Hello,

We sell pet products to people who are out all day. We would like you to design a rolling pet camera robot with a teaser wand and a charging dock, for 50,000 sets a year.

The owner drives it from a phone. They need full-HD live pictures by day and in the dark, two-way speech over 2.4 GHz Wi-Fi, and a dot of light for the pet to chase, eye-safe to class 1. The robot should notice furniture ahead and show its state by light on both sides. The wand carries our feather lure, plus up to 2 g of other toys. Fitting, loading or removing it should shift the camera's view by less than 5 degrees.

It lives indoors on hard floors and thin mats, among loose hair. It should run at about 0.35 m/s, climb 5 degrees and cross a 3 mm edge. Cats will knock it over with nobody at home, so on a hard floor it must always come back upright by itself.

Without the wand, the robot must fit within 110 mm in every direction. The dock may be 125 mm high and 120 mm wide and deep. Together they should weigh under 600 g.

We want two hours of use at a mean draw of 3 W, and a recharge in under two hours. When called, the robot should find its dock from 2 m away in plain sight and connect without help. We supply a 12 V, 1 A adaptor with a 5.5 x 2.1 mm plug.

Owners will press on things: allow for a 30 N push on the lens and 50 N on the power socket as the plug goes in.

Regards,
Product manager, pet electronics

The designer's answer:

**Getting up again decides the layout**

The robot will be knocked over with nobody there, and it carries a wand, a camera and charging contacts that must face the right way. A low car within 110 mm can lie on its back. With wheels taller than its body it could drive inverted, but then the picture and the wand are upside down. A closed rolling ball rights itself, but its turning shell would pass in front of the lens and leave nowhere to plug in a wand.

I choose two domed wheels on one axle with a still band hanging between them. The band is part of a 95.9 mm sphere, 41 mm wide. The treads are 91 mm across. A tail or third wheel would give the motors more to push against, but it would stand in the way of docking and righting.

**How much weight must hang, and where**

The robot will weigh about 335 g. The 47 g battery lies 18 mm below the axle, which lowers the mass centre by only 47 x 18 / 335 = 2.5 mm. So I add eleven steel plates, each 3 mm thick, cut to follow the belly: 14.4 cm3 x 7.85 = 113 g, centred 34 mm below the axle. I estimate the mass centre at 12.0 mm below the axle.

A zinc casting of the same volume would weigh 97 g and raise the mass centre to about 10.9 mm. To keep a leaning robot from settling on the edges of tread and light ring, the mass centre must hang at least 43.5 - 25.8 x 9.75 / 7.89 = 11.6 mm below the axle. I therefore choose steel, which leaves 0.4 mm for the wand's load.

Each tread's outer shoulder is an arc about a point 10.5 mm below the axle. The mass centre hangs lower still, so a tipped robot rolls back off the shoulder.

**Drive: the weight is the limit, not the motor**

The wheels can push only as hard as the hanging band resists. At 30 degrees of swing that is 0.335 x 9.81 x 12.0 x 0.5 = 20 mN m, or 0.43 N at the treads. This holds the robot on a slope of asin(6.0 / 45.5) = 7.6 degrees, less rolling losses.

Each wheel therefore needs about 10 mN m. A 6 V micro gearmotor with a 150:1 gearbox is rated at 40 mN m and stalls at 150. At 440 degrees per second the treads run at 0.35 m/s. The two motors lie back to back on the axle.

Each shaft turns a hub of glass-filled nylon, carried by an 8 x 12 x 3.5 ball bearing in the side plate. The stalled motor loads the hub's flat with 150 x 3 / (7.6 x 1.12²) = 47 MPa, which is why the nylon is filled. A hexagon passes the torque to the wheel.

**Belly clearance against a 3 mm edge**

A full ball would touch the floor before the treads did. The belly is therefore an arc of 43.5 mm about the axle, 2 mm off the floor. Being concentric with the treads, it keeps its gap to a 3 mm edge while the band hangs level. At about 30 degrees of swing the crease between belly and ball touches the floor, which is why I count on no more swing than that. More clearance would need a flatter belly and leave less room for ballast.

Standing still, the robot can't climb 3 mm: the edge lies 16 mm ahead of the axle, and the mass centre can swing out by 12 mm at most. At full speed it carries energy for v²/2g = 6 mm of lift, less what the impact takes, so it has to cross by momentum.

**Splitting the band**

The seam runs through the axle and is tilted 14 degrees, low at the front. At the rear this leaves the charging contacts, at axle height, wholly in the lower shell. At the front the upper shell has a round chin, so the whole camera window sits in one piece.

Eight screws through the two side plates hold the shells together, and the wheels hide them. A skirt on each side plate runs inside the wheel's rim with 0.8 mm of gap, to keep hair from the bearing.

**Seeing, hearing and lights**

One black, infrared-passing window covers the night-vision LEDs and the range sensor. That material stops visible light, so the camera looks through a hole in it. A silicone boot keeps the range sensor's own light from leaking straight into its receiver.

The blue status LEDs sit on fixed boards behind the turning spokes, so no wire crosses a rotating joint. An aluminium strap draws heat from the 0.9 W processor into the air that leaves by the rear vents. The ballast stands in silicone so that it can't rattle beside the microphone.

**Finding the dock and letting go**

The dock sends a left and a right coded infrared beam, and two receivers at the robot's rear steer by them. The robot backs in. Two steel rails, curved about the axle, meet two sprung contacts with the band anywhere from 6 degrees tail-down to 28 tail-up.

The contacts are 8.2 mm wide and 4.8 mm apart; the rails are 4.2 mm wide. A 5 mm sideways error still leaves 1.2 mm of overlap, and a rail can't bridge both contacts.

A small magnet behind each contact holds its rail with an estimated 0.6 N. A straight pull would have to beat both, 1.2 N. That is more than the 0.43 N that the hanging band allows, and more than the 190 g dock's grip of about 0.19 x 9.81 x 0.5 = 0.9 N. The robot therefore twists free. With the wheels opposed, their reactions cancel in the band, and each can push to the limit of its grip, about 0.335 x 9.81 x 0.5 / 2 = 0.8 N. Three steel plates add 64 g to the dock's foot.

**Making 50,000 sets**

This volume pays for injection moulds. ABS serves for the white outer pieces, PC-ABS for the frame, side plates and front bracket, polycarbonate for the windows, light rings and dock head, and TPE for the treads. Walls are mostly 1.2 to 2 mm and drafted. The shells need slides for their front, rear and side openings. Keypad and boot are pressed in silicone.

Ballast, weights, rails, contacts and heat strap are stamped. At 550,000 ballast plates a year, one simple blanking die beats machining a block. The wand is 0.8 mm spring wire with its stopper moulded on. Motors, bearings, battery, camera, laser, speaker and connectors are bought.

**Assembly, leads and service**

The rails go into the lower shell from the rear. The rest comes from above: microphone, ballast, tray, battery, frame, motors, drive board. The front bracket arrives with camera and main board already on it. The upper shell comes down 2.3 mm forward of its place, slides back and drops home. Its leads are plugged in through the open sides. Then come side plates, wheels, light rings and caps.

Different plugs stop a lead from entering another kind's socket on its board. For repair, a blade in the light ring's notch lifts the cap, and one screw frees the wheel.

**Check against the brief**

- Robot size: met; 97.1 wide, 96.6 long, 93.5 mm high, against 110. Stretching the treads on may add almost 1 mm of height.
- Dock size: met; 112.5 high, about 107 wide and 88 mm deep, against 125, 120 and 120.
- Mass: 525 g estimated for both; to be weighed.
- Speed: met at 0.35 m/s. Slope: met by calculation; asin(11.15 x 0.5 / 45.5) = 7.0 degrees with a loaded wand, less rolling losses, against 5.
- 3 mm edge: to be tested, and only with a run-up; the buyer has still to be asked whether that is enough.
- Righting: not met by calculation. With the full wand load the mass centre rises to (335 x 12.0 - 2 x 131) / 337 = 11.15 mm below the axle, 0.5 mm short, so the robot can settle at 39 degrees of lean. The treads' stretch moves this shallow rest to near 42 degrees, even without toys, and the lower wheel would have to drive out of it. Before release the tread must be moulded smaller by its stretch and the light ring's edge moved outward; then righting is to be tested. Deep pile may hold the robot on its side.
- View shift: met by calculation. A wand with a 158 mm straight would shift the view by (2.85 g x 115 mm + 0.67 g x 57 mm) / (335 g x 12.0 mm - 2.85 g x 157 mm) = 0.102 rad, or 5.9 degrees, between no wand and a fully loaded one. The straight is therefore 120 mm, which gives (2.85 x 88 + 0.52 x 44) / (335 x 12.0 - 2.85 x 131) = 0.075 rad, or 4.3 degrees, to be measured because the mass centre is an estimate. The price is that the lure plays closer to the robot.
- Running time: met by calculation; 7.4 V x 0.9 Ah / 3 W = 2.2 h, which lasts until the pack has lost a tenth of its capacity. With 800 mAh it would be 1.97 h, two minutes short even when new. Two 900 mAh cells of 7.5 x 30 x 40 mm fit the 16 x 30 x 42 mm kept for the pack under the frame, with 1 mm of height left for the wrap and 2 mm of length for the protection circuit. Across the width the tray's walls leave the wrap only about 0.1 mm a side, so the wrapped pack's width is to be checked.
- Recharge: 0.9 / 0.67 = 1.3 h plus the final taper, about 1.7 h; to be tested.
- Docking from 2 m: to be tested.
- Lens push: two backstops in the upper shell support the bracket; to be tested.
- Socket push: 50 N x 8 mm / 14.2 mm3 = 28 MPa at the panel's root, even without its gussets. ABS yields at about 40 MPa, so the panel holds by calculation; the base around it is to be tested.
- Picture, night view, speech, Wi-Fi, range sensing and status lights: provided for; performance to be tested. The night-vision LEDs have no place in the model yet and must be given one on the sensor board. Chase dot: a class 1 module is specified; its output in the finished robot is to be measured against the 0.39 mW of IEC 60825-1.
- Adaptor: met with a 5.5 x 2.1 jack; charging while running takes 0.67 x 8.4 + 3 = 8.6 W of its 12 W, before converter losses.
- Hair: the gaps are narrow but not sealed; to be tested.

design.py (build123d, millimetres) builds the pieces and their assembly, and ends with product, the parts list, where each made piece names the folder of its shop programs. Part 1 of 3:

FILE: design.py
"""Rolling pet camera robot with its teaser wand and charging dock.

The band hangs like a pendulum from the axis of two domed wheels. Pieces of the band are drawn in its own
frame: origin in the ball's centre, x along the wheel axis, -y forward, z square to the shells' seam.
Wheel pieces turn about their own z, measured from the ball's centre. Optics stand along the lens axis.
"""
import functools
from math import cos, pi, radians, sin, sqrt, tan

from build123d import *


# ---- Moulding and screws
DRAFT, FINE_DRAFT = 1.0, 0.6
SHUT_DRAFT = 4  # of a face with an opening in it, where cavity and core shut on each other
GLUE_GAP = 0.05
BOSS_D, PILOT_D, PILOT_DEPTH, CLEAR_D = 4.2, 1.7, 7.0, 2.2  # for 2 mm thread-forming screws
RIB = 1.2
RIB_ROOT = RIB / 2  # radius at the root of a collar or boss; walls meet with half their thickness

# ---- Ball
BALL_R, WIDTH, TREAD_R = 95.9 / 2, 97.1, 45.5
BAND_HALF, WALL = 20.5, 1.8
ROOM_R = BALL_R - WALL
RIM_R = 45.3  # inside of the thicker rim along the seam
SEAM_TILT = 14  # the seam runs through the axis, low at the front
# The belly is 4.5 flatter than a full ball, or the treads would not reach the floor, and runs round the axle
FLOOR_GAP, BELLY_ANGLE = 2, 23
BELLY_R = TREAD_R - FLOOR_GAP
LIP_R, LIP_H = 46.4, 1.5
CHIN_RISE, CHIN_ANGLE, PANEL_GAP = 9, 21, 0.2  # rises are degrees above the seam, angles are half the opening
WINDOW_ANGLE, WINDOW_T, APERTURE_ANGLE, SEAT_PAD = 18, 1.2, 16, 43.2
LENS_RISE, BEZEL_D, LENS_HOLE_D = SEAM_TILT + 7, 13.8, 11.6
LASER_Z, LASER_HOLE_D = 34, 3.0
MIC_Z, MIC_HOLE_D = -19.5, 1.2

# ---- Inside the shells
LASER_D, LASER_NOSE_Y, LASER_L, LASER_SADDLES = 6, -27, 10.5, (-25, -19)
MIC_D, MIC_Y, MIC_L = 5, -41, 3
SOCKET_Y, SOCKET_D, SOCKET_DEPTH, SOCKET_TAPER = 11.6, 7.8, 8, 2
SOCKET_Z = sqrt(BALL_R**2 - SOCKET_Y**2)
SPEAKER_Y, SPEAKER_Z, SPEAKER_D, SPEAKER_H = 27, 25, 20, 4
GRILLE_D, GRILLE_RINGS = 1.4, ((2.8, 6), (5.6, 12))
KEY_X, KEY_Z, KEY, KEY_GAP, RESET_D, RESET_SINK = 12.7, 12, (5, 3.6), 0.1, 2, 1  # the power key is flush; the reset key is sunk, for a pen's tip
PORT_Z, PORT_W, PORT_H, PORT_BACK, PORT_TAPER = 14.2, 17, 10.5, 40, 3  # the docking receivers' window
VENT_X, VENT, INLETS, OUTLETS = 13.6, (6, 1.6), (-7, -10, -13, -16, -19), (18.5, 21.5, 24.5, 27.5)
# The charge rails curve round the axle, so they meet the dock at axle height from 6 degrees tail-down to 28 tail-up
RAIL_X, RAIL_W, RAIL_T, RAIL_R, RAIL_ARC = 6.5, 4.2, 0.5, 48.6, (7.5, 42)  # the arc in degrees below the seam
RAIL_SCREW_Y, RAIL_Z, RAIL_TOE_Z, RAIL_TOE_Y, RAIL_BEND_R = 40.5, -3.5, -33.6, 29, 0.5
LUG_T, LUG_L, BARREL_D = 0.5, 7.5, 2.2  # crimped M2 ring terminal
PLATE_SCREW_R, PLATE_SCREW_ANGLES, PLATE_BOSS = 37.5, (60, 120, 225, 315), (11.5, 17.2)
PLATE_SCREWS = [(PLATE_SCREW_R * cos(radians(a)), PLATE_SCREW_R * sin(radians(a))) for a in PLATE_SCREW_ANGLES]

# ---- Ballast and battery lie forward so that the camera hangs level
BALLAST_Y, BALLAST_TOP, BALLAST_T, BALLAST_COUNT, BALLAST_CORNER = (-24, 10), -27, 3, 11, 1.5
BALLAST_W = BALLAST_T * BALLAST_COUNT
# The fence takes a stack of plated strip at its thickest, and ends under the side plates' screw cups
BALLAST_PLAY, FENCE_Z = 1.4, BALLAST_TOP - 3.4
FENCE_W = BALLAST_W + BALLAST_PLAY + 2 * RIB
TRAY_T, TRAY_WALL_H = 1.2, 6
BATTERY, BATTERY_Y, BATTERY_Z = (30, 42, 16), -3, BALLAST_TOP + TRAY_T
PAD, PAD_T, PAD_CORNER, SWELL_ROOM = (26, 38), 3.5, 3, 2.5  # foam over the pack, which swells by 1.6 at most

# ---- Frame and motors
DECK_Z, DECK_T, DECK_HALF, DECK_R, DECK_REAR = BATTERY_Z + BATTERY[2] + SWELL_ROOM, 1.6, 17.5, 43.6, 37
DECK_TOP = DECK_Z + DECK_T
WELL_X, WELL_Y, WELL_Z, WELL_D, WELL_FLOOR = 6, 25.5, -23.5, 7.6, 1.5
WELLS = [(x, BATTERY_Y + y) for x in (-WELL_X, WELL_X) for y in (-WELL_Y, WELL_Y)]
MOTOR_W, MOTOR_H, MOTOR_FACE, GEARBOX_L, CAN_L = 12, 10, 29, 9, 15  # N20 gearmotor
SHAFT_D, SHAFT_FLAT, SHAFT_L = 3, 2.5, 10  # N20 D-shaft
MOTOR_TAIL, GEAR_RATIO = MOTOR_FACE - GEARBOX_L - CAN_L, 150
ENCODER_T, END_STOP_Y, END_PLAY = 1, 5.4, 0.3
CLAMP_X, CLAMP_Y, CLAMP_Z, CLAMP_W, CLAMP_T = 13, 10.3, 1, 6, 1.5
FOOT_X, FOOT_Y, FOOT_Z, FOOT_T = 14.5, -38, -1, 1.6  # where the front bracket stands

# ---- Boards and optics; in the lens frame y is up and z is the distance from the ball's centre
BOARD_T, BOARD_CORNER = 1.2, 2.5
# One black hood serves both ends of the homing beam. Its mask lets each of two optical parts see, or shine, 6 degrees across the axis
HOOD_X, HOOD_Y, HOOD_H, HOOD_WALL, EAR_X, EAR_T = 7.5, (-9.2, 7.2), 8.2, 1.1, 14.5, 1.2
MASK_X, OPTIC_X, RECEIVER_Y, BEAM_LED_Y, EYE_Y = 4.3, 3.8, -7.4, -8, 14
RECEIVER, RECEIVER_LIFT = (5, 2.8, 6.95), 0.3  # TSOP38238
DRIVE, DRIVE_Y, DRIVE_Z, DRIVE_HOLES = (36, 42), 18, 10, [(x, y) for x in (-EAR_X, EAR_X) for y in (-1, EYE_Y)]
NOTCH, NOTCH_Y, NOTCH_R = (3.5, 7), 6.5, 1  # the leads from below come up through one in each side of the drive board
MAIN, MAIN_Y, MAIN_Z, MAIN_HOLES = (36, 36), 7.5, 21.2, [(x, y) for x in (-14.5, 14.5) for y in (-14.5, 6)]
SENSOR, SENSOR_Y, SENSOR_Z, SENSOR_HOLES = (24.4, 10), -11.3, 39.3, [(-9.4, 2.2), (9.4, 2.2)]
RANGER, SEPTUM, BOOT, BOOT_SQUEEZE = (2, 4.6, 1.4), 0.5, (6, 7.8), 0.15  # TMF8820
RING_OD, RING_ID, RING_Z, RING_LED_R, RING_SCREW_R, RING_SCREW_ANGLES = 62, 39, 24.5, 28, 23.5, (30, 150, 270)
RING_HOLES = [(RING_SCREW_R * cos(radians(a)), RING_SCREW_R * sin(radians(a))) for a in RING_SCREW_ANGLES]
BEACON, BEACON_Y, BEACON_Z, BEACON_HOLES = (36, 28), 4, 91, [(-EAR_X, -7), (EAR_X, -7)]
BRACKET_Z, BRACKET_T, BRACKET_Y, BRACKET_H, BACKSTOP_X = 31.5, 2, 1.5, 29.6, 8
CAMERA_Z, CAMERA_T, CAMERA_SCREW_X, HOLDER_D = 28, 1, 10, 14  # M12 lens holder, screws 20 apart
LENS_FRONT, LENS_D, GLASS_D = 46.1, 13.4, 10  # behind the window, so that the upper shell lifts off with it
# sockets: x, y on the board, and 1 on its upper or -1 on its lower face
PLUG_H, BATTERY_PLUG_H, CHARGE_PLUG_H, MIC_PLUG_H, RING_WIRES = 6.3, 8, 7.3, 3, 3.6  # JST SH, PH, GH and SUR, mated
DRIVE_PLUGS = {"battery": (-5, -3, 1), "charge": (6, -3, 1), "left motor": (14.2, -9.6, 1), "right motor": (-14.2, -9.6, 1),
               "main": (0.5, -11, 1), "left ring": (11.5, -17.7, 1), "right ring": (-11.5, -17.7, 1)}
MAIN_PLUGS = {"drive": (0.5, 14.6, 1), "speaker": (10, 14.6, 1), "laser": (-9.5, 14.6, 1), "antenna": (14.5, -3, 1),
              "microphone": (-14.6, -2.4, 1), "camera": (0, -12.5, -1), "sensors": (9.5, -4.5, -1)}
BEACON_PLUGS = {"jack": (-4, 10.5, 1), "contacts": (3.5, 10.5, 1)}
SWITCH, SWITCH_Y, PLUNGER_TIP = (3.5, 2.9, 1.35), DRIVE[1] / 2 - 1.75, 2.1  # EVQP7A, from its middle
CARD_AT, CARD, CARD_END, CARD_NOTCH_Y = (-4.6, -7.4), (11, 15, 0.8), -9.7, -3  # microSD, built in
CHIP_Y, CHIP_W, CHIP_H, GAP_PAD_T = 6, 10, 0.9, 1.0
SPREADER_T, SPREADER_W, SPREADER_BEND_R, SPREADER_FIN = 0.6, 10, 0.6, (14, 18)
SPREADER_RISE = CHIP_H + GAP_PAD_T - 0.1
SPREADER_PATH = [(-17.6, 0), (-11, 0), (-11 + SPREADER_RISE * 1.5, SPREADER_RISE),
                 (11 - SPREADER_RISE * 1.5, SPREADER_RISE), (11, 0), (17.6, 0)]

# ---- Side plate, bearing and hub
PLATE_R, PLATE_T, SKIRT_R, SKIRT_Z = 42, 1.5, 37.2, 24
GATE_FLAT = 0.6  # a flat on the rim keeps the gate's vestige off the shells' seat
TOWER_ROOT_R, TOWER_TOP_R, CABLE_HOLE_D = 17, 13.5, 5
AIR_HOLE_D, AIR_HOLE_R, AIR_HOLE_ANGLES = 8, 30, (-70, -15, 10, 44, 79)  # and mirrored; warm air passes into the wheels
BEARING_ID, BEARING_OD, BEARING_W, BEARING_Z = 8, 12, 3.5, 31.5  # MR128
BEARING_TOP = BEARING_Z + BEARING_W
SHOULDER_D, COLLAR_D, KEEPER_Y = 10.8, 9.2, 9
HUB_Z, HUB_TOP, HUB_AF, HUB_PLAY = 30.2, 43.1, 6.0, 0.3
CUP_FLOOR = PLATE_BOSS[1] + PLATE_T

# ---- Wheel
WHEEL_GAP = 0.7
TREAD_Z0, TREAD_Z1, LUG_Z1 = BAND_HALF + WHEEL_GAP, 27, 25.8
TREAD_MID = (TREAD_Z0 + LUG_Z1) / 2
LUGS, LUG_W, ROOT_R = 48, 3.2, (43.3, 42.6)  # in each of two staggered rows; the root falls away under the outer row
# The tread's shoulder is an arc about a point above the mass centre, so the robot rolls off it and stands up
SHOULDER_CENTRE, CROWN_Z = 10.5, 23
TREAD_GRIP = 0.85  # moulded 2% under size and stretched on
DOME_R, DOME_MID, LIGHT_R, LIGHT_Z = 40.7, (38.6, 31.2), 35.7, 35
CAP_R, CAP_Z, CAP_LAND, WHEEL_WALL = 31.2, 39.7, 0.6, 1.5
GROOVE_R, GROOVE_Z, KEY_W, WHEEL_BORE_R = 39.6, (22.4, 25.7), 4, 38
SPOKES, SPOKE_W, LIGHT_BORE_R = 6, 5, 32.6
DRUM_R, DRUM_Z, DRUM_CORNER, NAVE_Z = 24, 40.5, 2, 45
BARBS, BARB, BARB_Z, BARB_W = 3, 0.5, 36.3, 8  # the cap's skirt bends between them; a 45 degree underside lets it be prised off
PRY_W, PRY_H = 6, 0.8  # a notch in the light ring takes a blade under the cap's rim

# ---- Wand and lure
WIRE_D, WIRE_BEND_R, WAND_LEAN, WAND_L = 0.8, 1.6, 46, 120  # a longer wand tips the camera too far
WAND_ROOT, WAND_HOOK, STOPPER_GRIP = 5.4, 1.6, 0.12
EYE_R, EYE_ANGLE = 1.9, 300
CLIP_D, CLIP_TOP_R, CLIP_END_R, CLIP_L = 1.0, 2.0, 1.1, 14.8
SNAP_D, SNAP_TOP_R, SNAP_END_R, SNAP_L = 0.7, 1.8, 2.5, 14.2
LOOP_R, LOOP_D, BELL_R, BELL_SWING, LURE_SWING = 1.3, 0.8, 3.5, 42, -15
THORAX_R, LURE_L, PEARL_R, FEATHER_T, FEATHER_TURN = 1.3, 12, 2.3, 0.3, 44

# ---- Dock, about its own upright axis
DOCK_AT = (0, 107)
DOCK_R, DOCK_TAPER, DOCK_H, DOCK_WALL, DOCK_RIM = 44.2, 4.2, 112.5, 2.0, 1
BROW_Z, CROWN_R, CROWN_SHIFT = 102.5, 29.5, 2.5
SEAM_LOW, SEAM_HIGH, SEAM_STEP, SEAM_R = 66, 86.5, (-22, -11), 11
WING, WING_H, WING_AT, WING_SPREAD = 13, 39, 28, 58  # two wings flare toward the rear, the far one
BASE_TOP = DOCK_RIM + DOCK_WALL
PILLARS, PILLAR_D, HEAD_POST_D = [(-22.5, 3), (22.5, 3), (-13, 22), (13, 22)], 9.6, 5.2
DOCK_PILOT_D, DOCK_CLEAR_D = 2.3, 2.8  # for 2.6 mm screws
WEIGHT, WEIGHT_T, WEIGHT_COUNT, WEIGHT_CORNER, WEIGHT_HOLE_Y, WEIGHT_HOLE_D = (30, 32), 3, 3, 3, 8, 5
STACK_H = WEIGHT_T * WEIGHT_COUNT
LEAD_HOLE_Y, LEAD_HOLE_D = 23, 8
DOCK_WEIGHT_Y, DOCK_FEET = -17, [(-24, -24), (24, -24), (-40, 20), (40, 20)]
JACK_Y, JACK_Z, JACK_D, PANEL_T = 38.3, 11, 8, 2  # 5.5 x 2.1 panel jack, M8 body
# The contacts take the rails 5 to either side, and stand further apart than a rail is wide
LEAF_T, LEAF_W, LEAF_BEND_R, LEAF_SCREW_Y, LEAF_Z, LEAF_SLOT = 0.2, 8.2, 0.8, -30.5, 61, (36, 54.5)
LEAF_PATH = [(3, 0), (-4.2, 0), (-4.2, -6.5), (-10.9, -10.5), (-10.9, -20), (-7.5, -23)]
# With the motors off, a magnet behind each contact holds its steel rail with about 0.6 N; the robot twists itself free
MAGNET = (3, 8, 0.5)
DOCKING = round(DOCK_AT[1] + LEAF_SCREW_Y + LEAF_PATH[3][0] - RAIL_R, 1)  # the robot backs so far, and its rails meet the contacts

UP = (Align.CENTER, Align.CENTER, Align.MIN)
FAR = 60


# ---- Features that many pieces share
def lean(height, draft=DRAFT):
    return abs(height) * tan(radians(draft))


def radial(rise):
    """The plane through the ball's centre whose z looks forward, so many degrees above the seam."""
    return Plane(Rot(90 - rise, 0, 0))


def post(x, y, tip, root, d=BOSS_D, draft=FINE_DRAFT, on=Plane.XY, mode=Mode.ADD):
    """A drafted round post, d across at its free end."""
    with Locations(on.location * Plane((x, y, root), z_dir=(0, 0, tip - root)).location):
        Cone(d / 2 + lean(tip - root, draft), d / 2, abs(tip - root), align=UP, mode=mode)


def rod(x, y, z0, z1, d, on=Plane.XY, mode=Mode.ADD):
    with Locations(on.location * Pos(x, y, min(z0, z1))):
        Cylinder(d / 2, abs(z1 - z0), align=UP, mode=mode)


def bore(x, y, z0, z1, d=PILOT_D, on=Plane.XY):
    rod(x, y, z0, z1, d, on, Mode.SUBTRACT)


def pilot(x, y, mouth, end, d=PILOT_D, on=Plane.XY, mode=Mode.SUBTRACT):
    """The drafted hole of a thread-forming screw, d across at the middle of the thread."""
    post(x, y, end, mouth, d - 2 * lean(abs(end - mouth) - 1.5 * d), on=on, mode=mode)


def block(x, y, z0, z1, w, l, mode=Mode.ADD):
    with Locations((x, y, min(z0, z1))):
        Box(w, l, abs(z1 - z0), align=UP, mode=mode)


def rib(x, y, tip, root, w, l, draft=FINE_DRAFT, corner=0, on=Plane.XY, mode=Mode.ADD):
    """A drafted rib or pad, w by l at its free end."""
    grow = lean(tip - root, draft)
    with BuildSketch(Plane(on.location * Plane((x, y, root), (1, 0, 0), (0, 0, tip - root)).location)) as foot:
        if corner:
            RectangleRounded(w + 2 * grow, l + 2 * grow, corner + grow)
        else:
            Rectangle(w + 2 * grow, l + 2 * grow)
    extrude(foot.sketch, abs(tip - root), taper=draft, mode=mode)


def round_corners(outline, corners):
    """Rounds the corners (u, v, radius) of the sketch that is being drawn."""
    for u, v, radius in corners:
        fillet(outline.vertices().sort_by_distance((u, v))[0], radius)


def turned(*points, mode=Mode.ADD):
    """Revolves an outline of (r, z) points about z; a third size rounds that corner."""
    with BuildSketch(Plane.XZ) as outline:
        Polygon(*[point[:2] for point in points], align=None)
        round_corners(outline, [point for point in points if len(point) == 3])
    revolve(outline.sketch.faces(), Axis.Z, mode=mode)


def at_height(edges, z):
    """The edges that lie level at z."""
    return edges.filter_by(lambda edge: all(abs((edge @ t).Z - z) < 0.001 for t in (0, 0.4, 1)))


def ball(r, side=1, mode=Mode.ADD):
    """A sphere about the wheel axis, whole on that side of the seam."""
    Sphere(r, rotation=(0, 90 * side, 0), mode=mode)


def beam(rise, angle, mode=Mode.ADD):
    """A cone from the ball's centre through the front of the band."""
    post(0, 0, FAR / 2, FAR, 2 * lean(FAR / 2, angle), angle, radial(rise), mode)


def belly(r, mode=Mode.INTERSECT):
    """An arc about the axle under the band, which runs out along its tangents."""
    with BuildSketch(Plane(Rot(-SEAM_TILT, 0, 0) * Plane.YZ.location)) as side:
        with BuildLine():
            arc = CenterArc((0, 0), r, 270 - BELLY_ANGLE, 2 * BELLY_ANGLE)
            front, rear = arc @ 0 - (arc % 0) * FAR, arc @ 1 + (arc % 1) * FAR
            Polyline(arc @ 1, rear, (rear.X, FAR), (front.X, FAR), front, arc @ 0)
        make_face()
    extrude(side.sketch, FAR, both=True, mode=mode)


def strip(path, t, bend_radii, width):
    """Bent strip along a centre line in the XZ plane, its first leg lying on z = 0; one inside radius, or one for each bend."""
    radii = bend_radii if isinstance(bend_radii, list) else [bend_radii] * (len(path) - 2)
    with BuildLine(Plane.XZ) as middle:
        FilletPolyline(*[(u, v + t / 2) for u, v in path], radius=[r + t / 2 for r in radii])
    with BuildSketch(Plane.YZ.offset(path[0][0])) as section:
        Rectangle(width, t, align=(Align.CENTER, Align.MIN))
    sweep(section.sketch, middle.wire())


FRONT, REAR = Plane.XZ, Plane((0, 0, 0), (-1, 0, 0), (0, 1, 0))  # z looks out of the band; y is up in both


# ---- Band
def hollow(side):
    """The hollow of a half shell: a sphere, with a drafted rim that runs on past the seam."""
    z = sqrt(ROOM_R**2 - (RIM_R - 0.15) ** 2)
    with BuildSketch(Plane.XZ) as outline:
        with BuildLine():
            Polyline((0, side * ROOM_R), (0, -2 * side * z), (RIM_R + 0.3, -2 * side * z), (RIM_R - 0.15, side * z))
            TangentArc((0, side * ROOM_R), (RIM_R - 0.15, side * z), tangent=(1, 0))
        make_face()
    revolve(outline.sketch.faces(), Axis.Z)


@functools.cache
def upper_room():
    """What the core leaves free in the upper shell, before bosses and ribs."""
    with BuildPart() as room:
        hollow(1)
        # a dished pad backs the window's ledge
        split(bisect_by=radial(SEAM_TILT).offset(SEAT_PAD), keep=Keep.BOTTOM)
        post(0, 0, SEAT_PAD + 0.4, SEAT_PAD, 2 * lean(SEAT_PAD, APERTURE_ANGLE) - 1, 91 - SEAM_TILT, radial(SEAM_TILT))
    return room.part


def plate_bosses(side):
    """Screw bosses along the wheel axis, each tied to the wall by a web."""
    for y, z in PLATE_SCREWS:
        if z * side > 0:
            for way in (-1, 1):
                rod(y, z, way * PLATE_BOSS[0], way * PLATE_BOSS[1], BOSS_D, Plane.YZ, Mode.SUBTRACT)
                rib(way * sum(PLATE_BOSS) / 2, y, z, side * BALL_R, PLATE_BOSS[1] - PLATE_BOSS[0], BOSS_D, mode=Mode.SUBTRACT)


def plate_seat(side, way, mode=Mode.SUBTRACT):
    """The round seat of one side plate, the pilots of its screws, and a core in each boss's web."""
    post(0, 0, way * (BAND_HALF - PLATE_T - 0.2), way * (BAND_HALF + 1), 2 * PLATE_R + 0.1, DRAFT, Plane.YZ, mode)
    for y, z in PLATE_SCREWS:
        if z * side > 0:
            rod(y, z, way * (PLATE_BOSS[0] - 0.5), way * BAND_HALF, PILOT_D, Plane.YZ, mode)
            post(y, side * sqrt((PLATE_R - 1.3) ** 2 - y**2), way * (PLATE_BOSS[0] + RIB), way * BAND_HALF, 1.8, on=Plane.YZ, mode=mode)


def seam_lip(play=0.0, mode=Mode.ADD):
    """The lip along the rear of the seam, or with play its rebate."""
    with BuildPart() as lip:
        turned((RIM_R - 10 * play, 0), (LIP_R + play, 0), (LIP_R + play - 0.1, LIP_H + play), (RIM_R - 10 * play + 0.05, LIP_H + play))
        block(0, FAR / 2, 0, FAR, 2 * (PLATE_BOSS[1] + 2 * play), FAR, Mode.INTERSECT)
    add(lip.part, mode=mode)


@functools.cache
def upper_front_openings():
    with BuildPart() as openings:
        beam(SEAM_TILT, WINDOW_ANGLE)
        ball(BALL_R - WINDOW_T - GLUE_GAP, mode=Mode.SUBTRACT)
        beam(SEAM_TILT, APERTURE_ANGLE)
        post(0, LASER_Z, -LASER_NOSE_Y + 0.3, FAR, LASER_HOLE_D, DRAFT, FRONT)
    return openings.part


def receiver_port(play=0.0, mode=Mode.ADD):
    rib(0, PORT_Z, PORT_BACK, FAR, PORT_W - 2 * play, PORT_H - 2 * play, PORT_TAPER, 1.5 - play, REAR, mode)


def vents(heights):
    with BuildPart() as slots:
        for z in heights:
            for x in (-VENT_X, VENT_X):
                rib(x, z, 0.6 - sqrt(RIM_R**2 - (VENT_X + 2) ** 2 - z**2), -FAR, *VENT)
    add(FRONT * slots.part)


@functools.cache
def upper_rear_openings():
    with BuildPart() as openings:
        receiver_port()
        rib(KEY_X, KEY_Z, RIM_R - 5, FAR, KEY[0] + 0.2, KEY[1] + 0.2, FINE_DRAFT, 1.3, REAR)
        post(-KEY_X, KEY_Z, RIM_R - 5, FAR, RESET_D + 0.2, FINE_DRAFT, REAR)
        vents(OUTLETS)
    return openings.part


def wand_socket(tight=0.0, short=0.0, mode=Mode.SUBTRACT):
    depth = SOCKET_DEPTH - short
    post(0, SOCKET_Y, SOCKET_Z - depth, FAR, SOCKET_D + tight - 2 * lean(depth, SOCKET_TAPER), SOCKET_TAPER, mode=mode)


def make_upper_shell():
    with BuildPart() as room:
        add(upper_room())
        # wand socket, and the speaker's collar with its shoulder; their roots are rounded into the wall
        post(0, SOCKET_Y, SOCKET_Z - SOCKET_DEPTH - RIB, BALL_R, SOCKET_D + 2 * RIB, DRAFT, mode=Mode.SUBTRACT)
        with BuildPart(mode=Mode.SUBTRACT):
            post(0, SPEAKER_Y, SPEAKER_Z - 2.5, BALL_R, SPEAKER_D + 2 * RIB + 0.2, DRAFT)
            post(0, SPEAKER_Y, SPEAKER_Z, 0, SPEAKER_D + 0.15, mode=Mode.SUBTRACT)
            post(0, SPEAKER_Y, BALL_R, 0, SPEAKER_D - 2.2, DRAFT, mode=Mode.SUBTRACT)
        fillet(room.edges().filter_by(lambda edge: edge.center().Z > SPEAKER_Z and edge.geom_type == GeomType.BSPLINE
                                      and abs(edge.center().length - ROOM_R) < 0.01), RIB_ROOT)
        plate_bosses(1)
        # saddles that the laser is glued into
        for y in LASER_SADDLES:
            rib(0, y, LASER_Z + 0.6, BALL_R, LASER_D + 2 * RIB, RIB, mode=Mode.SUBTRACT)
        rod(0, LASER_Z, -LASER_NOSE_Y - LASER_L, -LASER_NOSE_Y - 1, LASER_D + 2 * GLUE_GAP, FRONT)
        # backstops behind the front bracket's top take a push on the lens
        edge = radial(LENS_RISE).from_local_coords((0, BRACKET_Y + BRACKET_H / 2, BRACKET_Z))
        for x in (-BACKSTOP_X, BACKSTOP_X):
            rib(x, edge.Y + 2.7, edge.Z - 1.5, BALL_R, RIB, 5, mode=Mode.SUBTRACT)
    with BuildPart() as shell:
        block(0, 0, 0, FAR, 2 * BAND_HALF, 2 * FAR)
        beam(CHIN_RISE, CHIN_ANGLE)
        ball(BALL_R, mode=Mode.INTERSECT)
        add(room.part, mode=Mode.SUBTRACT)
        add(upper_front_openings(), mode=Mode.SUBTRACT)
        seam_lip(0.1, Mode.SUBTRACT)
        for way in (-1, 1):
            plate_seat(1, way)
        add(upper_rear_openings(), mode=Mode.SUBTRACT)
        wand_socket()
        fillet(at_height(shell.edges(Select.LAST), SOCKET_Z - SOCKET_DEPTH), RIB_ROOT)
        # speaker grille
        with Locations((0, SPEAKER_Y, SPEAKER_Z)):
            Cylinder(GRILLE_D / 2, FAR, align=UP, mode=Mode.SUBTRACT)
            for r, count in GRILLE_RINGS:
                with PolarLocations(r, count):
                    Cylinder(GRILLE_D / 2, FAR, align=UP, mode=Mode.SUBTRACT)
    return shell.part


@functools.cache
def lower_room():
    with BuildPart() as room:
        hollow(-1)
        belly(BELLY_R - WALL)
    return room.part


RAIL_SLOTS = [(RAIL_Z - 0.1, 1.5, RAIL_SCREW_Y + BOSS_D / 2 + 0.5), (RAIL_TOE_Z + 0.35, 1.1, RAIL_TOE_Y)]  # middle, height, inner end


@functools.cache
def lower_rear_openings():
    with BuildPart() as openings:
        for x in (-RAIL_X, RAIL_X):
            for z, height, end in RAIL_SLOTS:
                rib(x, z, end, FAR, RAIL_W + 0.2, height, FINE_DRAFT, on=REAR)
        vents(INLETS)
    return openings.part


def rail_lands():
    """A raised bed between two slots, onto which each charge rail is bonded so that no claw gets under it."""
    with BuildPart():
        rod(0, 0, -FAR, FAR, 2 * (RAIL_R - RAIL_T), Plane.YZ)
        with GridLocations(2 * RAIL_X, 0, 2, 1):
            block(0, FAR / 2, RAIL_SLOTS[1][0], RAIL_SLOTS[0][0], RAIL_W - 0.2, FAR, Mode.INTERSECT)


def mic_hole(mode=Mode.SUBTRACT):
    rod(0, MIC_Z, -MIC_Y - 0.5, FAR, MIC_HOLE_D, FRONT, mode)


def make_lower_shell():
    with BuildPart() as room:
        add(lower_room())
        plate_bosses(-1)
        for x, y in WELLS:
            post(x, y, WELL_Z, -BALL_R, mode=Mode.SUBTRACT)
        # fence round the ballast, tied to the front posts
        middle, length = sum(BALLAST_Y) / 2, BALLAST_Y[1] - BALLAST_Y[0]
        with BuildPart(mode=Mode.SUBTRACT):
            rib(0, middle, FENCE_Z, -BALL_R, FENCE_W, length + 2 * RIB, corner=RIB)
            for x in (-WELL_X, WELL_X):
                rib(x, BATTERY_Y - WELL_Y + 2, FENCE_Z, -BALL_R, RIB, 4)
            rib(0, middle, -BELLY_R, 0, BALLAST_W + BALLAST_PLAY, length + 0.1, mode=Mode.SUBTRACT)
        # the charge rails' posts, tied to the wall
        for x in (-RAIL_X, RAIL_X):
            post(x, RAIL_SCREW_Y, RAIL_Z, -BALL_R, mode=Mode.SUBTRACT)
            rib(x, RAIL_SCREW_Y + 4, RAIL_Z - 1.5, -BALL_R, RIB, 8, mode=Mode.SUBTRACT)
        # microphone pocket, open at the top and slotted for the leads
        with BuildPart(mode=Mode.SUBTRACT):
            rib(0, MIC_Y, MIC_Z + 2.6, -BALL_R, MIC_D + 2 * RIB, 2 * (MIC_L + RIB))
            rib(0, MIC_Y + MIC_L / 2, MIC_Z - MIC_D / 2, 0, MIC_D - 0.15, MIC_L - 0.05, mode=Mode.SUBTRACT)
            rib(0, MIC_Y + MIC_L + 1, MIC_Z - 1.2, 0, 2.4, 4, mode=Mode.SUBTRACT)
        rib(0, MIC_Y + MIC_L / 2, MIC_Z - MIC_D / 2, MIC_Z + 3, MIC_D - 0.15, MIC_L - 0.05)
    with BuildPart() as shell:
        ball(BALL_R, -1)
        belly(BELLY_R)
        rail_lands()
        block(0, 0, -FAR, 0, 2 * BAND_HALF, 2 * FAR, Mode.INTERSECT)
        beam(CHIN_RISE, CHIN_ANGLE + PANEL_GAP, Mode.SUBTRACT)
        add(room.part, mode=Mode.SUBTRACT)
        seam_lip()
        add(lower_rear_openings(), mode=Mode.SUBTRACT)
        mic_hole()
        for way in (-1, 1):
            plate_seat(-1, way)
        for x, y in WELLS:
            pilot(x, y, WELL_Z, WELL_Z - PILOT_DEPTH + 1)
        for x in (-RAIL_X, RAIL_X):
            pilot(x, RAIL_SCREW_Y, RAIL_Z, RAIL_Z - PILOT_DEPTH)
    return shell.part


def make_camera_window():
    """Stands along the lens axis; the window's own centre lies on the ball's equator."""
    with BuildPart() as window:
        beam(90 + SEAM_TILT - LENS_RISE, WINDOW_ANGLE - PANEL_GAP)
        ball(BALL_R, mode=Mode.INTERSECT)
        ball(BALL_R - WINDOW_T, mode=Mode.SUBTRACT)
        # the lens looks through a chamfered bezel
        front = sqrt(BALL_R**2 - (BEZEL_D / 2) ** 2)
        turned((0, 0), (LENS_HOLE_D / 2, 0), (LENS_HOLE_D / 2, front - 0.6), (BEZEL_D / 2, front), (BEZEL_D / 2, FAR), (0, FAR), mode=Mode.SUBTRACT)
    return window.part


def make_rear_window():
    with BuildPart() as window:
        receiver_port(2 * GLUE_GAP)
        ball(BALL_R, mode=Mode.INTERSECT)
        ball(ROOM_R, mode=Mode.SUBTRACT)
    return window.part


def make_keypad():
    """Two keys on a web that lies against the inside and bridges the rear window; their noses end just short of the drive board's edge."""
    tip, lintel = DRIVE_Y + SWITCH_Y + PLUNGER_TIP + KEY_GAP, PORT_Z + PORT_H / 2 + 0.5
    with BuildPart() as keypad:
        post(-KEY_X, KEY_Z, FAR, tip, RESET_D, 0.1, REAR)
        ball(BALL_R - RESET_SINK, mode=Mode.INTERSECT)
        rib(KEY_X, KEY_Z, FAR, tip, *KEY, 0.1, 1.2, REAR)
        ball(BALL_R, mode=Mode.INTERSECT)
        ball(ROOM_R - 0.5, mode=Mode.SUBTRACT)
        with BuildPart():
            with BuildSketch(REAR) as web:
                with Locations((0, KEY_Z)):
                    RectangleRounded(2 * KEY_X + KEY[0] + 2, KEY[1] + 2, 2.2)
                    Rectangle(PORT_W + 5, lintel + 2 - KEY_Z, align=(Align.CENTER, Align.MIN))
                with Locations((0, lintel)):
                    Rectangle(PORT_W + 1, FAR, align=(Align.CENTER, Align.MAX), mode=Mode.SUBTRACT)
            extrude(web.sketch, FAR)
            ball(ROOM_R - 0.02, mode=Mode.INTERSECT)
            ball(ROOM_R - 0.9, mode=Mode.SUBTRACT)
        for x in (-KEY_X, KEY_X):
            with BuildPart():
                rod(x, KEY_Z, tip + 1, FAR, KEY[1] - 0.4, REAR)
                ball(ROOM_R - 0.3, mode=Mode.INTERSECT)
            rib(x, KEY_Z, tip, tip + 1, 2.4, 1.3, on=REAR)
    return keypad.part


def rail_path():
    """Corners of the rail's centre line from its screw: the leg, the two tangents to its arc, the toe."""
    r, (a, b) = RAIL_R - RAIL_T / 2, (radians(angle) for angle in RAIL_ARC)
    on_tangent = lambda angle, z: ((r + (z + RAIL_T / 2) * sin(angle)) / cos(angle), z)
    far = r / cos((b - a) / 2)
    corners = [(RAIL_SCREW_Y - 2.5, RAIL_Z), on_tangent(a, RAIL_Z), (far * cos((a + b) / 2), -far * sin((a + b) / 2) - RAIL_T / 2),
               on_tangent(b, RAIL_TOE_Z), (RAIL_TOE_Y + 0.5, RAIL_TOE_Z)]
    return [(y - RAIL_SCREW_Y, z - RAIL_Z) for y, z in corners]


RAIL_RADII = [RAIL_BEND_R, RAIL_R - RAIL_T, RAIL_BEND_R]


def make_charge_rail():
    """Its leg lies on z = 0 with the screw at the origin; the arc faces +x."""
    with BuildPart() as rail:
        strip(rail_path(), RAIL_T, RAIL_RADII, RAIL_W)
        bore(0, 0, 0, RAIL_T, CLEAR_D)
    return rail.part


def make_ballast_plate():
    """One lamination of the ballast, which follows the belly; x runs rearward and y up from the axle."""
    with BuildPart() as plate:
        with BuildSketch() as outline:
            Circle(BELLY_R - WALL)
            with Locations((BALLAST_Y[0], BALLAST_TOP)):
                Rectangle(BALLAST_Y[1] - BALLAST_Y[0], FAR, align=(Align.MIN, Align.MAX), mode=Mode.INTERSECT)
            fillet(outline.vertices().filter_by(lambda corner: corner.X < BALLAST_Y[0] + 0.1 or corner.X > BALLAST_Y[1] - 0.1), BALLAST_CORNER)
        extrude(amount=BALLAST_T)
    return plate.part


def make_battery_tray():
    """The pack's rigid floor; the frame's wells press its collars, and it holds the ballast down."""
    with BuildPart() as tray:
        with BuildSketch(Plane.XY.offset(BALLAST_TOP)):
            with Locations((0, BATTERY_Y)):
                RectangleRounded(BATTERY[0] + 2 * RIB + 0.6, BATTERY[1], 2)
                RectangleRounded(2 * WELL_X + WELL_D + 0.4, 2 * WELL_Y + WELL_D + 0.4, WELL_D / 2 + 0.2)
        extrude(amount=TRAY_T)
        for way in (-1, 1):
            rib(way * (BATTERY[0] + RIB + 0.4) / 2, BATTERY_Y, BATTERY_Z + TRAY_WALL_H, BATTERY_Z, RIB, BATTERY[1] - 5)
        for x, y in WELLS:
            post(x, y, WELL_Z, BATTERY_Z, WELL_D)
            post(x, y, WELL_Z, BALLAST_TOP, BOSS_D + 0.3, mode=Mode.SUBTRACT)
    return tray.part


def make_battery_pad():
    with BuildPart() as pad:
        with BuildSketch():
            RectangleRounded(*PAD, PAD_CORNER)
        extrude(amount=PAD_T)
    return pad.part


def well_pockets(mode=Mode.SUBTRACT):
    for x, y in WELLS:
        post(x, y, WELL_Z + WELL_FLOOR, DECK_TOP, WELL_D - 2.8, mode=mode)


def post_cores(mode=Mode.SUBTRACT):
    for x, y in DRIVE_HOLES:
        post(x, DRIVE_Y + y, DRIVE_Z - PILOT_DEPTH - 1.5, DECK_Z, 2, mode=mode)


def make_frame():
    with BuildPart() as frame:
        with BuildSketch(Plane.XY.offset(DECK_Z)):
            Circle(DECK_R)
            with Locations((0, DECK_REAR)):
                Rectangle(2 * DECK_HALF, 2 * FAR, align=(Align.CENTER, Align.MAX), mode=Mode.INTERSECT)
            # ways for the microphone's and the battery's leads
            with Locations((0, -DECK_R)):
                RectangleRounded(20, 20, 3, mode=Mode.SUBTRACT)
            with Locations((-DECK_HALF, DRIVE_Y + NOTCH_Y)):
                RectangleRounded(12, NOTCH[1], 2, mode=Mode.SUBTRACT)
        extrude(amount=DECK_T)
        # screw wells, which stand on the battery tray
        for x, y in WELLS:
            post(x, y, WELL_Z, DECK_Z, WELL_D)
        well_pockets()
        # end stops between the encoders keep the gearboxes in their sockets
        for y in (-END_STOP_Y, END_STOP_Y):
            rib(0, y, -2, DECK_TOP, 2 * (MOTOR_TAIL - ENCODER_T - END_PLAY), RIB)
        for way in (-1, 1):
            # motor saddles with the clamp's posts
            rib(way * CLAMP_X, 0, CLAMP_Z, DECK_TOP, RIB, 2 * CLAMP_Y)
            rib(way * CLAMP_X, 0, -MOTOR_H / 2, CLAMP_Z, BOSS_D, MOTOR_W + 0.1, mode=Mode.SUBTRACT)
            rib(way * (MOTOR_TAIL + 2.5), 0, -MOTOR_H / 2, DECK_TOP, RIB, MOTOR_W)
            for y in (-CLAMP_Y, CLAMP_Y):
                post(way * CLAMP_X, y, CLAMP_Z, DECK_TOP)
                pilot(way * CLAMP_X, y, CLAMP_Z, DECK_TOP)
            # front bracket's post and its brace
            post(way * FOOT_X, FOOT_Y, FOOT_Z, DECK_TOP)
            rib(way * FOOT_X, FOOT_Y + 12, DECK_TOP + 3, DECK_TOP, RIB, 24)
            pilot(way * FOOT_X, FOOT_Y, FOOT_Z, DECK_TOP)
        for x, y in DRIVE_HOLES:
            post(x, DRIVE_Y + y, DRIVE_Z, DECK_TOP)
            rib(x * (1 - 3 / EAR_X), DRIVE_Y + y, DECK_TOP + 2.5, DECK_TOP, 4, RIB)
            pilot(x, DRIVE_Y + y, DRIVE_Z, DRIVE_Z - PILOT_DEPTH)
        post_cores()
        for x, y in WELLS:
            bore(x, y, WELL_Z, DECK_Z, CLEAR_D)
    return frame.part


def clamp_bridge(mode=Mode.ADD):
    top = MOTOR_H / 2 - CLAMP_Z + CLAMP_T
    rib(0, 0, top, 0, CLAMP_W - 2 * lean(top, SHUT_DRAFT), MOTOR_W + 2 * CLAMP_T, SHUT_DRAFT, mode=mode)


def clamp_seat(mode=Mode.SUBTRACT):
    rib(0, 0, MOTOR_H / 2 - CLAMP_Z, 0, 2 * CLAMP_W, MOTOR_W + 0.1, DRAFT, mode=mode)


def make_motor_clamp():
    """Stands on z = 0 and keeps the motor in its saddle; the side plate's socket takes the torque."""
    with BuildPart() as clamp:
        with BuildSketch():
            SlotCenterToCenter(2 * CLAMP_Y, CLAMP_W, rotation=90)
        extrude(amount=CLAMP_T, taper=SHUT_DRAFT)
        clamp_bridge()
        clamp_seat()
        for y in (-CLAMP_Y, CLAMP_Y):
            bore(0, y, 0, CLAMP_T, CLEAR_D)
    return clamp.part


def make_front_bracket():
    """Carries camera, sensor board and main board; stands along the lens axis."""
    face, band = BRACKET_Z + BRACKET_T, Plane(radial(LENS_RISE).location.inverse())
    with BuildPart() as bracket:
        with BuildSketch(Plane.XY.offset(BRACKET_Z)) as plate:
            with Locations((0, BRACKET_Y)):
                RectangleRounded(2 * DECK_HALF, BRACKET_H, 2)
        extrude(amount=BRACKET_T)
        # two forked feet, level with the frame
        for x in (-FOOT_X, FOOT_X):
            with BuildSketch(band.offset(FOOT_Z)):
                with Locations((x, FOOT_Y + 1.1)):
                    Rectangle(5.6, 6)
                with Locations((x, FOOT_Y - 2)):
                    SlotCenterToCenter(4, CLEAR_D, rotation=90, mode=Mode.SUBTRACT)
            extrude(amount=FOOT_T)
        with Locations(band.offset(FOOT_Z)):
            with GridLocations(2 * FOOT_X + 1, 0, 2, 1):
                Box(6.6, 2 * FAR, 10, align=(Align.CENTER, Align.CENTER, Align.MAX), mode=Mode.SUBTRACT)
        for x, y in MAIN_HOLES:
            post(x, MAIN_Y + y, MAIN_Z, BRACKET_Z)
            pilot(x, MAIN_Y + y, MAIN_Z, BRACKET_Z)
        for x in (-CAMERA_SCREW_X, CAMERA_SCREW_X):
            post(x, 0, CAMERA_Z, BRACKET_Z)
            post(x, 0, face + 2, face)
            pilot(x, 0, CAMERA_Z, face + 2)
        for x, y in SENSOR_HOLES:
            post(x, SENSOR_Y + y, SENSOR_Z, face)
            pilot(x, SENSOR_Y + y, SENSOR_Z, BRACKET_Z)
        bore(0, 0, BRACKET_Z, face, HOLDER_D + 0.3)
        # way for the sensor board's lead
        rib(0, SENSOR_Y - 3, face, BRACKET_Z, 10, 10, DRAFT, 1, mode=Mode.SUBTRACT)
    return bracket.part


def make_heat_spreader():
    with BuildPart() as spreader:
        strip(SPREADER_PATH, SPREADER_T, SPREADER_BEND_R, SPREADER_W)
        # a fin that hangs in the air rising past the board
        block(0, -(SPREADER_W + SPREADER_FIN[1]) / 2, SPREADER_RISE, SPREADER_RISE + SPREADER_T, *SPREADER_FIN)
        for x, _ in MAIN_HOLES[1::2]:
            bore(x, 0, 0, SPREADER_T, CLEAR_D)
    return spreader.part


def ranger_pocket(mode=Mode.SUBTRACT):
    block(0, SENSOR_Y, SENSOR_Z, SENSOR_Z + BOARD_T + RANGER[2], RANGER[0] + 0.2, RANGER[1] + 0.2, mode)


def make_sensor_boot():
    """Presses on the range sensor and the window; emitter and receiver each look through a flared chamber of their own."""
    top = SENSOR_Z + BOARD_T + RANGER[2]
    with BuildPart() as boot:
        rib(0, SENSOR_Y, FAR, SENSOR_Z + BOARD_T, *BOOT, 0.1, 1)
        ranger_pocket()
        for way in (-1, 1):
            for z, w, l in ((top, RANGER[0] - 0.3, 1.8), (top + 4.5, BOOT[0] - 1, BOOT[1] / 2 - 0.8)):
                with BuildSketch(Plane.XY.offset(z)):
                    with Locations((0, SENSOR_Y + way * (SEPTUM + l) / 2)):
                        Rectangle(w, l)
            loft(mode=Mode.SUBTRACT)
        ball(BALL_R - WINDOW_T + BOOT_SQUEEZE, mode=Mode.INTERSECT)
    return boot.part


HOOD_FRONT = Plane((0, HOOD_Y[1], HOOD_H / 2), z_dir=(0, 1, tan(radians(SHUT_DRAFT))))


def hood_chambers(mode=Mode.SUBTRACT):
    """Two chambers with rounded corners, each with an opening outside the mask."""
    r, grow = HOOD_WALL / 2, lean(HOOD_H, FINE_DRAFT)
    inner, outer, back = HOOD_WALL / 2 + 0.1 - grow, HOOD_X + grow, HOOD_Y[0] - grow
    mask, front, beyond = MASK_X - grow, HOOD_Y[1] - HOOD_WALL - lean(HOOD_H / 2, SHUT_DRAFT) + grow, HOOD_Y[1] + 2 * HOOD_WALL
    with BuildPart() as chambers:
        with BuildSketch() as floor:
            Polygon((inner, back), (outer, back), (outer, beyond), (mask, beyond), (mask, front), (inner, front), align=None)
            round_corners(floor, [(x, y, r + 2 * grow) for x, y in ((inner, back), (outer, back), (inner, front))] + [(mask, front, r / 2)])
        extrude(amount=HOOD_H, taper=FINE_DRAFT)
        fillet(at_height(chambers.edges(), HOOD_H).sort_by(Axis.Y)[:-1], r)
        split(bisect_by=HOOD_FRONT, keep=Keep.BOTTOM)
        mirror(about=Plane.YZ)
    add(chambers.part, mode=mode)


def make_homing_hood():
    """Stands on its board between two screws, and looks toward +y."""
    back, top, outside_r = HOOD_Y[0] - HOOD_WALL, HOOD_H + HOOD_WALL, 1.5 * HOOD_WALL
    with BuildPart() as hood:
        rib(0, back + FAR / 2, top, 0, 2 * (HOOD_X + HOOD_WALL), FAR, corner=outside_r + 0.1)
        fillet(at_height(hood.edges(), top), outside_r)
        split(bisect_by=HOOD_FRONT, keep=Keep.BOTTOM)
        with BuildSketch():
            SlotCenterToCenter(2 * EAR_X, 5)
        extrude(amount=EAR_T)
        fillet(at_height(hood.edges(), EAR_T).filter_by(Axis.Y), HOOD_WALL / 2)
        hood_chambers()
        for x in (-EAR_X, EAR_X):
            bore(x, 0, 0, EAR_T, CLEAR_D)
    return hood.part


# ---- Bare boards
def board(size, holes, corner):
    with BuildSketch() as outline:
        RectangleRounded(*size, corner)
        with Locations(*holes):
            Circle(CLEAR_D / 2, mode=Mode.SUBTRACT)
    extrude(outline.sketch, BOARD_T)

def make_drive_board():
    with BuildPart() as bare:
        board(DRIVE, DRIVE_HOLES, BOARD_CORNER)
        with BuildSketch():
            with Locations((-DRIVE[0] / 2, NOTCH_Y), (DRIVE[0] / 2, NOTCH_Y)):
                RectangleRounded(2 * NOTCH[0], NOTCH[1], NOTCH_R)
        extrude(amount=BOARD_T, mode=Mode.SUBTRACT)
    return bare.part


def make_main_board():
    with BuildPart() as bare:
        board(MAIN, MAIN_HOLES, BOARD_CORNER)
    return bare.part


def make_sensor_board():
    with BuildPart() as bare:
        board(SENSOR, SENSOR_HOLES, BOARD_CORNER)
    return bare.part


def make_beacon_board():
    with BuildPart() as bare:
        board(BEACON, BEACON_HOLES, BOARD_CORNER)
    return bare.part


def make_ring_board():
    with BuildPart() as bare:
        with BuildSketch():
            Circle(RING_OD / 2)
            Circle(RING_ID / 2, mode=Mode.SUBTRACT)
            with Locations(*RING_HOLES):
                Circle(CLEAR_D / 2, mode=Mode.SUBTRACT)
        extrude(amount=BOARD_T)
    return bare.part


# ---- Wheel joint
def cup_pockets(mode=Mode.SUBTRACT):
    for x, y in PLATE_SCREWS:
        post(x, y, CUP_FLOOR, SKIRT_Z, 4.4, DRAFT, mode=mode)


def make_side_plate():
    back, top = BAND_HALF - PLATE_T, MOTOR_FACE + PLATE_T
    seat, r = BEARING_OD / 2 - 0.015, PLATE_T / 2
    with BuildPart() as plate:
        # disc, labyrinth skirt, tower and bearing seat
        turned((TOWER_ROOT_R - 1.1, back, r + PLATE_T), (PLATE_R, back), (PLATE_R - 0.05, BAND_HALF), (SKIRT_R, BAND_HALF, RIB_ROOT),
               (SKIRT_R - 0.1, SKIRT_Z), (SKIRT_R - 1.1, SKIRT_Z), (SKIRT_R - 1.2, BAND_HALF, RIB_ROOT), (TOWER_ROOT_R, BAND_HALF, r),
               (TOWER_TOP_R, top, r + PLATE_T), (seat + 1.7, top, r), (seat + 1.6, BEARING_TOP), (seat + 0.3, BEARING_TOP),
               (seat, BEARING_TOP - 0.6), (seat, BEARING_Z), (SHOULDER_D / 2, BEARING_Z), (SHOULDER_D / 2 - 0.05, MOTOR_FACE),
               (TOWER_TOP_R - 1.1, MOTOR_FACE, r))
        block(PLATE_R, 0, back, BAND_HALF, 2 * GATE_FLAT, PLATE_R, Mode.SUBTRACT)
        # socket that pilots the gearbox and takes its torque
        rib(0, 0, MOTOR_FACE - 4, MOTOR_FACE, MOTOR_W + 2.8, MOTOR_H + 2.8, DRAFT, 1)
        fillet(at_height(plate.edges(Select.LAST), MOTOR_FACE), RIB_ROOT)
        rib(0, 0, MOTOR_FACE, MOTOR_FACE - 4, MOTOR_W + 0.1, MOTOR_H + 0.1, mode=Mode.SUBTRACT)
        rib(0, 0, MOTOR_FACE - 3.4, MOTOR_FACE - 4, MOTOR_W + 0.1, MOTOR_H + 0.1, 35, mode=Mode.SUBTRACT)
        for y in (-KEEPER_Y, KEEPER_Y):
            post(0, y, BEARING_TOP, top)
            pilot(0, y, BEARING_TOP, MOTOR_FACE)
        for x, y in RING_HOLES:
            post(x, y, RING_Z, BAND_HALF)
            pilot(x, y, RING_Z, back)
        # cups that sink the screw heads clear of the wheel
        for x, y in PLATE_SCREWS:
            post(x, y, PLATE_BOSS[1], back, 7, DRAFT)
            bore(x, y, PLATE_BOSS[1], CUP_FLOOR, CLEAR_D)
        cup_pockets()
        bore(0, RING_SCREW_R, back, BAND_HALF, CABLE_HOLE_D)
        for angle in map(radians, AIR_HOLE_ANGLES):
            for way in (-1, 1):
                bore(way * AIR_HOLE_R * cos(angle), AIR_HOLE_R * sin(angle), back, BAND_HALF, AIR_HOLE_D)
    return plate.part


def hexagon(top, play=0.0, mode=Mode.ADD):
    """The drive between hub and wheel."""
    with BuildSketch(Plane.XY.offset(BEARING_TOP - 0.2)) as root:
        RegularPolygon(HUB_AF / 2 + play, 6, major_radius=False)
    extrude(root.sketch, top - BEARING_TOP + 0.2, taper=FINE_DRAFT, mode=mode)


def make_hub():
    with BuildPart() as hub:
        turned((0, HUB_Z), (COLLAR_D / 2, HUB_Z), (COLLAR_D / 2, BEARING_Z), (BEARING_ID / 2 - 0.005, BEARING_Z),
               (BEARING_ID / 2 - 0.005, BEARING_TOP - 0.5), (BEARING_ID / 2 - 0.3, BEARING_TOP - 0.2), (0, BEARING_TOP - 0.2))
        hexagon(HUB_TOP)
        chamfer(hub.edges().group_by(Axis.Z)[-1], 0.4)
        post(0, 0, NAVE_Z - HUB_PLAY, HUB_TOP)
        # D-bore for the N20 shaft, with its lead-in
        with BuildSketch(Plane.XY.offset(HUB_Z)):
            Circle(SHAFT_D / 2 + 0.03)
            with Locations((0, SHAFT_FLAT + 0.03)):
                Rectangle(2 * SHAFT_D, SHAFT_D, mode=Mode.SUBTRACT)
        extrude(amount=MOTOR_FACE + SHAFT_L + 0.5 - HUB_Z, mode=Mode.SUBTRACT)
        post(0, 0, HUB_Z + 1.2, HUB_Z, SHAFT_D + 0.06, 15, mode=Mode.SUBTRACT)
        bore(0, 0, HUB_Z, NAVE_Z)
    return hub.part


def tread_groove(play=0.0, grip=0.0, mode=Mode.SUBTRACT):
    """The groove round the wheel, bridged by two keys; the tread's tongue fills it."""
    with BuildPart() as groove:
        turned((GROOVE_R - grip, GROOVE_Z[0] + play), (DOME_R + 1, GROOVE_Z[0] - 0.2 + play),
               (DOME_R + 1, GROOVE_Z[1] + 0.2 - play), (GROOVE_R - grip, GROOVE_Z[1] - play))
        block(0, 0, 0, FAR, KEY_W + 2 * play, 2 * FAR, Mode.SUBTRACT)
    add(groove.part, mode=mode)


def light_windows(z0, z1, width=None):
    """The openings between the spokes, or a strip of that width under each barb."""
    with BuildSketch(Plane.XY.offset(z0)) as windows:
        Circle(LIGHT_BORE_R - 0.1)
        Circle(DRUM_R, mode=Mode.SUBTRACT)
        with PolarLocations(DRUM_R + 4, BARBS if width else SPOKES, 0 if width else 180 / SPOKES):
            Rectangle(16, width or SPOKE_W, mode=Mode.INTERSECT if width else Mode.SUBTRACT)
    return extrude(windows.sketch, z1 - z0, mode=Mode.PRIVATE)


def make_wheel_dome():
    web, nave, roof, r = LIGHT_Z - WHEEL_WALL, COLLAR_D / 2, DRUM_Z - WHEEL_WALL, WHEEL_WALL / 2
    with BuildPart() as dome:
        with BuildSketch(Plane.XZ) as outline:
            with BuildLine():
                Polyline((WHEEL_BORE_R - 0.1, TREAD_Z1), (WHEEL_BORE_R, TREAD_Z0), (DOME_R - 0.3, TREAD_Z0), (DOME_R, TREAD_Z0 + 0.3), (DOME_R, TREAD_Z1))
                ThreePointArc((DOME_R, TREAD_Z1), DOME_MID, (LIGHT_R, LIGHT_Z))
                Polyline((LIGHT_R, LIGHT_Z), (DRUM_R, LIGHT_Z), (DRUM_R, BARB_Z), (DRUM_R - 0.1, DRUM_Z), (nave, DRUM_Z), (nave - 0.2, NAVE_Z),
                         (0, NAVE_Z), (0, BEARING_TOP), (nave, BEARING_TOP), (nave + 0.1, roof),
                         (DRUM_R - WHEEL_WALL - 0.1, roof), (DRUM_R - WHEEL_WALL, web), (LIGHT_R - 1.1, web))
                RadiusArc((LIGHT_R - 1.1, web), (WHEEL_BORE_R - 0.1, TREAD_Z1), 20)
            make_face()
            round_corners(outline, [(nave, roof, r), (nave, DRUM_Z, r), (DRUM_R - WHEEL_WALL, roof, r), (DRUM_R, DRUM_Z, DRUM_CORNER),
                                    (DRUM_R, LIGHT_Z, r), (LIGHT_R - 1.1, web, r)])
        revolve(axis=Axis.Z)
        tread_groove()
        add(light_windows(web, LIGHT_Z + r), mode=Mode.SUBTRACT)
        # a barb for the cap over every second window
        with BuildPart():
            turned((DRUM_R - BARB, BARB_Z - BARB), (DRUM_R + BARB, BARB_Z + BARB), (DRUM_R + BARB, BARB_Z + 0.8), (DRUM_R - BARB, BARB_Z + 3.2))
            with PolarLocations(DRUM_R, BARBS):
                Box(8, BARB_W, 2 * FAR, mode=Mode.INTERSECT)
        # on each spoke a rib from the nave, and a lug that centres the light ring
        for k in range(SPOKES):
            spoke = Plane.XY.rotated((0, 0, (k + 0.5) * 360 / SPOKES))
            rib((nave + DRUM_R - 3) / 2, 0, DRUM_Z + 1.2, DRUM_Z, DRUM_R - nave - 2, RIB, DRAFT, on=spoke)
            rib((DRUM_R + 14) / 2 - 0.5, 0, web + 2, roof, DRUM_R - 15, RIB, DRAFT, on=spoke)
            rib(LIGHT_BORE_R - 0.8, 0, LIGHT_Z + 1, LIGHT_Z, RIB, 3, DRAFT, on=spoke)
        hexagon(HUB_TOP + HUB_PLAY, 0.03, Mode.SUBTRACT)
        post(0, 0, BEARING_TOP + 0.5, BEARING_TOP, HUB_AF, 45, mode=Mode.SUBTRACT)
        bore(0, 0, HUB_TOP, NAVE_Z, BOSS_D + HUB_PLAY)
    return dome.part


def make_tread():
    shoulder = sqrt((TREAD_R - SHOULDER_CENTRE) ** 2 + CROWN_Z**2)
    edge = (SHOULDER_CENTRE + sqrt(shoulder**2 - LUG_Z1**2), LUG_Z1)
    with BuildPart() as tread:
        # two rows of lugs, half a pitch apart
        for z0, z1, start in ((TREAD_Z0, TREAD_MID, 0), (TREAD_MID, LUG_Z1, 180 / LUGS)):
            with BuildSketch(Plane.XY.offset(z0)):
                with PolarLocations(TREAD_R - 1.5, LUGS, start):
                    Rectangle(4, LUG_W)
            extrude(amount=z1 - z0)
        with BuildSketch(Plane.XZ):
            with BuildLine():
                Polyline(edge, (0, LUG_Z1), (0, TREAD_Z0), (TREAD_R - 0.5, TREAD_Z0), (TREAD_R, TREAD_Z0 + 0.5), (TREAD_R, CROWN_Z))
                RadiusArc(edge, (TREAD_R, CROWN_Z), shoulder)
            make_face()
        revolve(axis=Axis.Z, mode=Mode.INTERSECT)
        turned((DOME_R - TREAD_GRIP, TREAD_Z0), (ROOT_R[0], TREAD_Z0), (ROOT_R[0], TREAD_MID), (ROOT_R[1], LUG_Z1), (DOME_R + 0.5, TREAD_Z1),
               (DOME_R - TREAD_GRIP, TREAD_Z1))
        tread_groove(0.05, TREAD_GRIP, Mode.ADD)
    return tread.part


def make_light_ring():
    with BuildPart() as ring:
        turned((LIGHT_BORE_R, LIGHT_Z), (LIGHT_R, LIGHT_Z), (LIGHT_R - 0.1, LIGHT_Z + 0.55), (CAP_R + 0.1, CAP_Z), (CAP_R - 2, CAP_Z),
               (CAP_R - 2, CAP_Z - 0.6), (LIGHT_BORE_R - 0.05, LIGHT_Z + 1.2))
        block(CAP_R + 1, 0, CAP_Z - PRY_H, FAR, 4, PRY_W, Mode.SUBTRACT)
    return ring.part


def make_side_cap():
    crown, skirt = WIDTH / 2, DRUM_R + BARB + 0.05
    with BuildPart() as cap:
        with BuildSketch(Plane.XZ):
            with BuildLine():
                TangentArc((0, crown), (CAP_R - 0.2, CAP_Z + CAP_LAND), tangent=(1, 0))
                Polyline((CAP_R - 0.2, CAP_Z + CAP_LAND), (CAP_R, CAP_Z), (CAP_R - 2.2, CAP_Z))
                TangentArc((0, crown - WHEEL_WALL), (CAP_R - 2.2, CAP_Z), tangent=(1, 0))
                Line((0, crown), (0, crown - WHEEL_WALL))
            make_face()
        revolve(axis=Axis.Z)
        # skirt with the bead that snaps under the wheel's barbs
        turned((skirt - 0.13, DRUM_Z + 2), (skirt + 1.1, DRUM_Z + 2), (skirt + 0.95, LIGHT_Z + 0.2), (skirt, LIGHT_Z + 0.2),
               (DRUM_R + 0.15, BARB_Z - 0.3), (DRUM_R + 0.1, BARB_Z + 0.08), (skirt, BARB_Z + BARB + 0.03))
    return cap.part


# ---- Wand
def wand_path():
    """Centre line of the wire, from its hook in the stopper to the eye; origin on top of the stopper."""
    with BuildLine() as line:
        leg = Line((0, -WIRE_BEND_R - WAND_HOOK, -WAND_ROOT), (0, -WIRE_BEND_R, -WAND_ROOT))
        for r, angle, length in WAND_BENDS:
            centre = leg @ 1 + Vector(1, 0, 0).cross(leg % 1) * r
            end = centre + (leg @ 1 - centre).rotate(Axis.X, angle)
            leg = TangentArc(leg @ 1, end, tangent=leg % 1)
            if length:
                leg = Line(end, end + (leg % 1) * length)
    return line.wire(), centre


WAND_BENDS = [(WIRE_BEND_R, 90, WAND_ROOT - WIRE_BEND_R + 0.4), (WIRE_BEND_R, WAND_LEAN - SEAM_TILT, WAND_L),
              (EYE_R, EYE_ANGLE / 2, 0), (EYE_R, EYE_ANGLE / 2, 0)]


def make_wand():
    path, _ = wand_path()
    with BuildPart() as wand:
        with BuildSketch(Plane(path @ 0, z_dir=path % 0)):
            Circle(WIRE_D / 2)
        sweep(path=path)
    return wand.part


def make_stopper():
    """Moulded over the wand's hook; flush with the band."""
    with BuildPart() as stopper:
        with BuildPart(mode=Mode.PRIVATE) as plug:
            wand_socket(STOPPER_GRIP, 0.3, Mode.ADD)
            ball(BALL_R, mode=Mode.INTERSECT)
            chamfer(plug.edges().sort_by(Axis.Z)[0], 0.5)
        add(plug.part.translate((0, -SOCKET_Y, -SOCKET_Z)))
        add(make_wand(), mode=Mode.SUBTRACT)
    return stopper.part


# ---- Dock
def dock_r(z):
    return DOCK_R - lean(z, DOCK_TAPER)
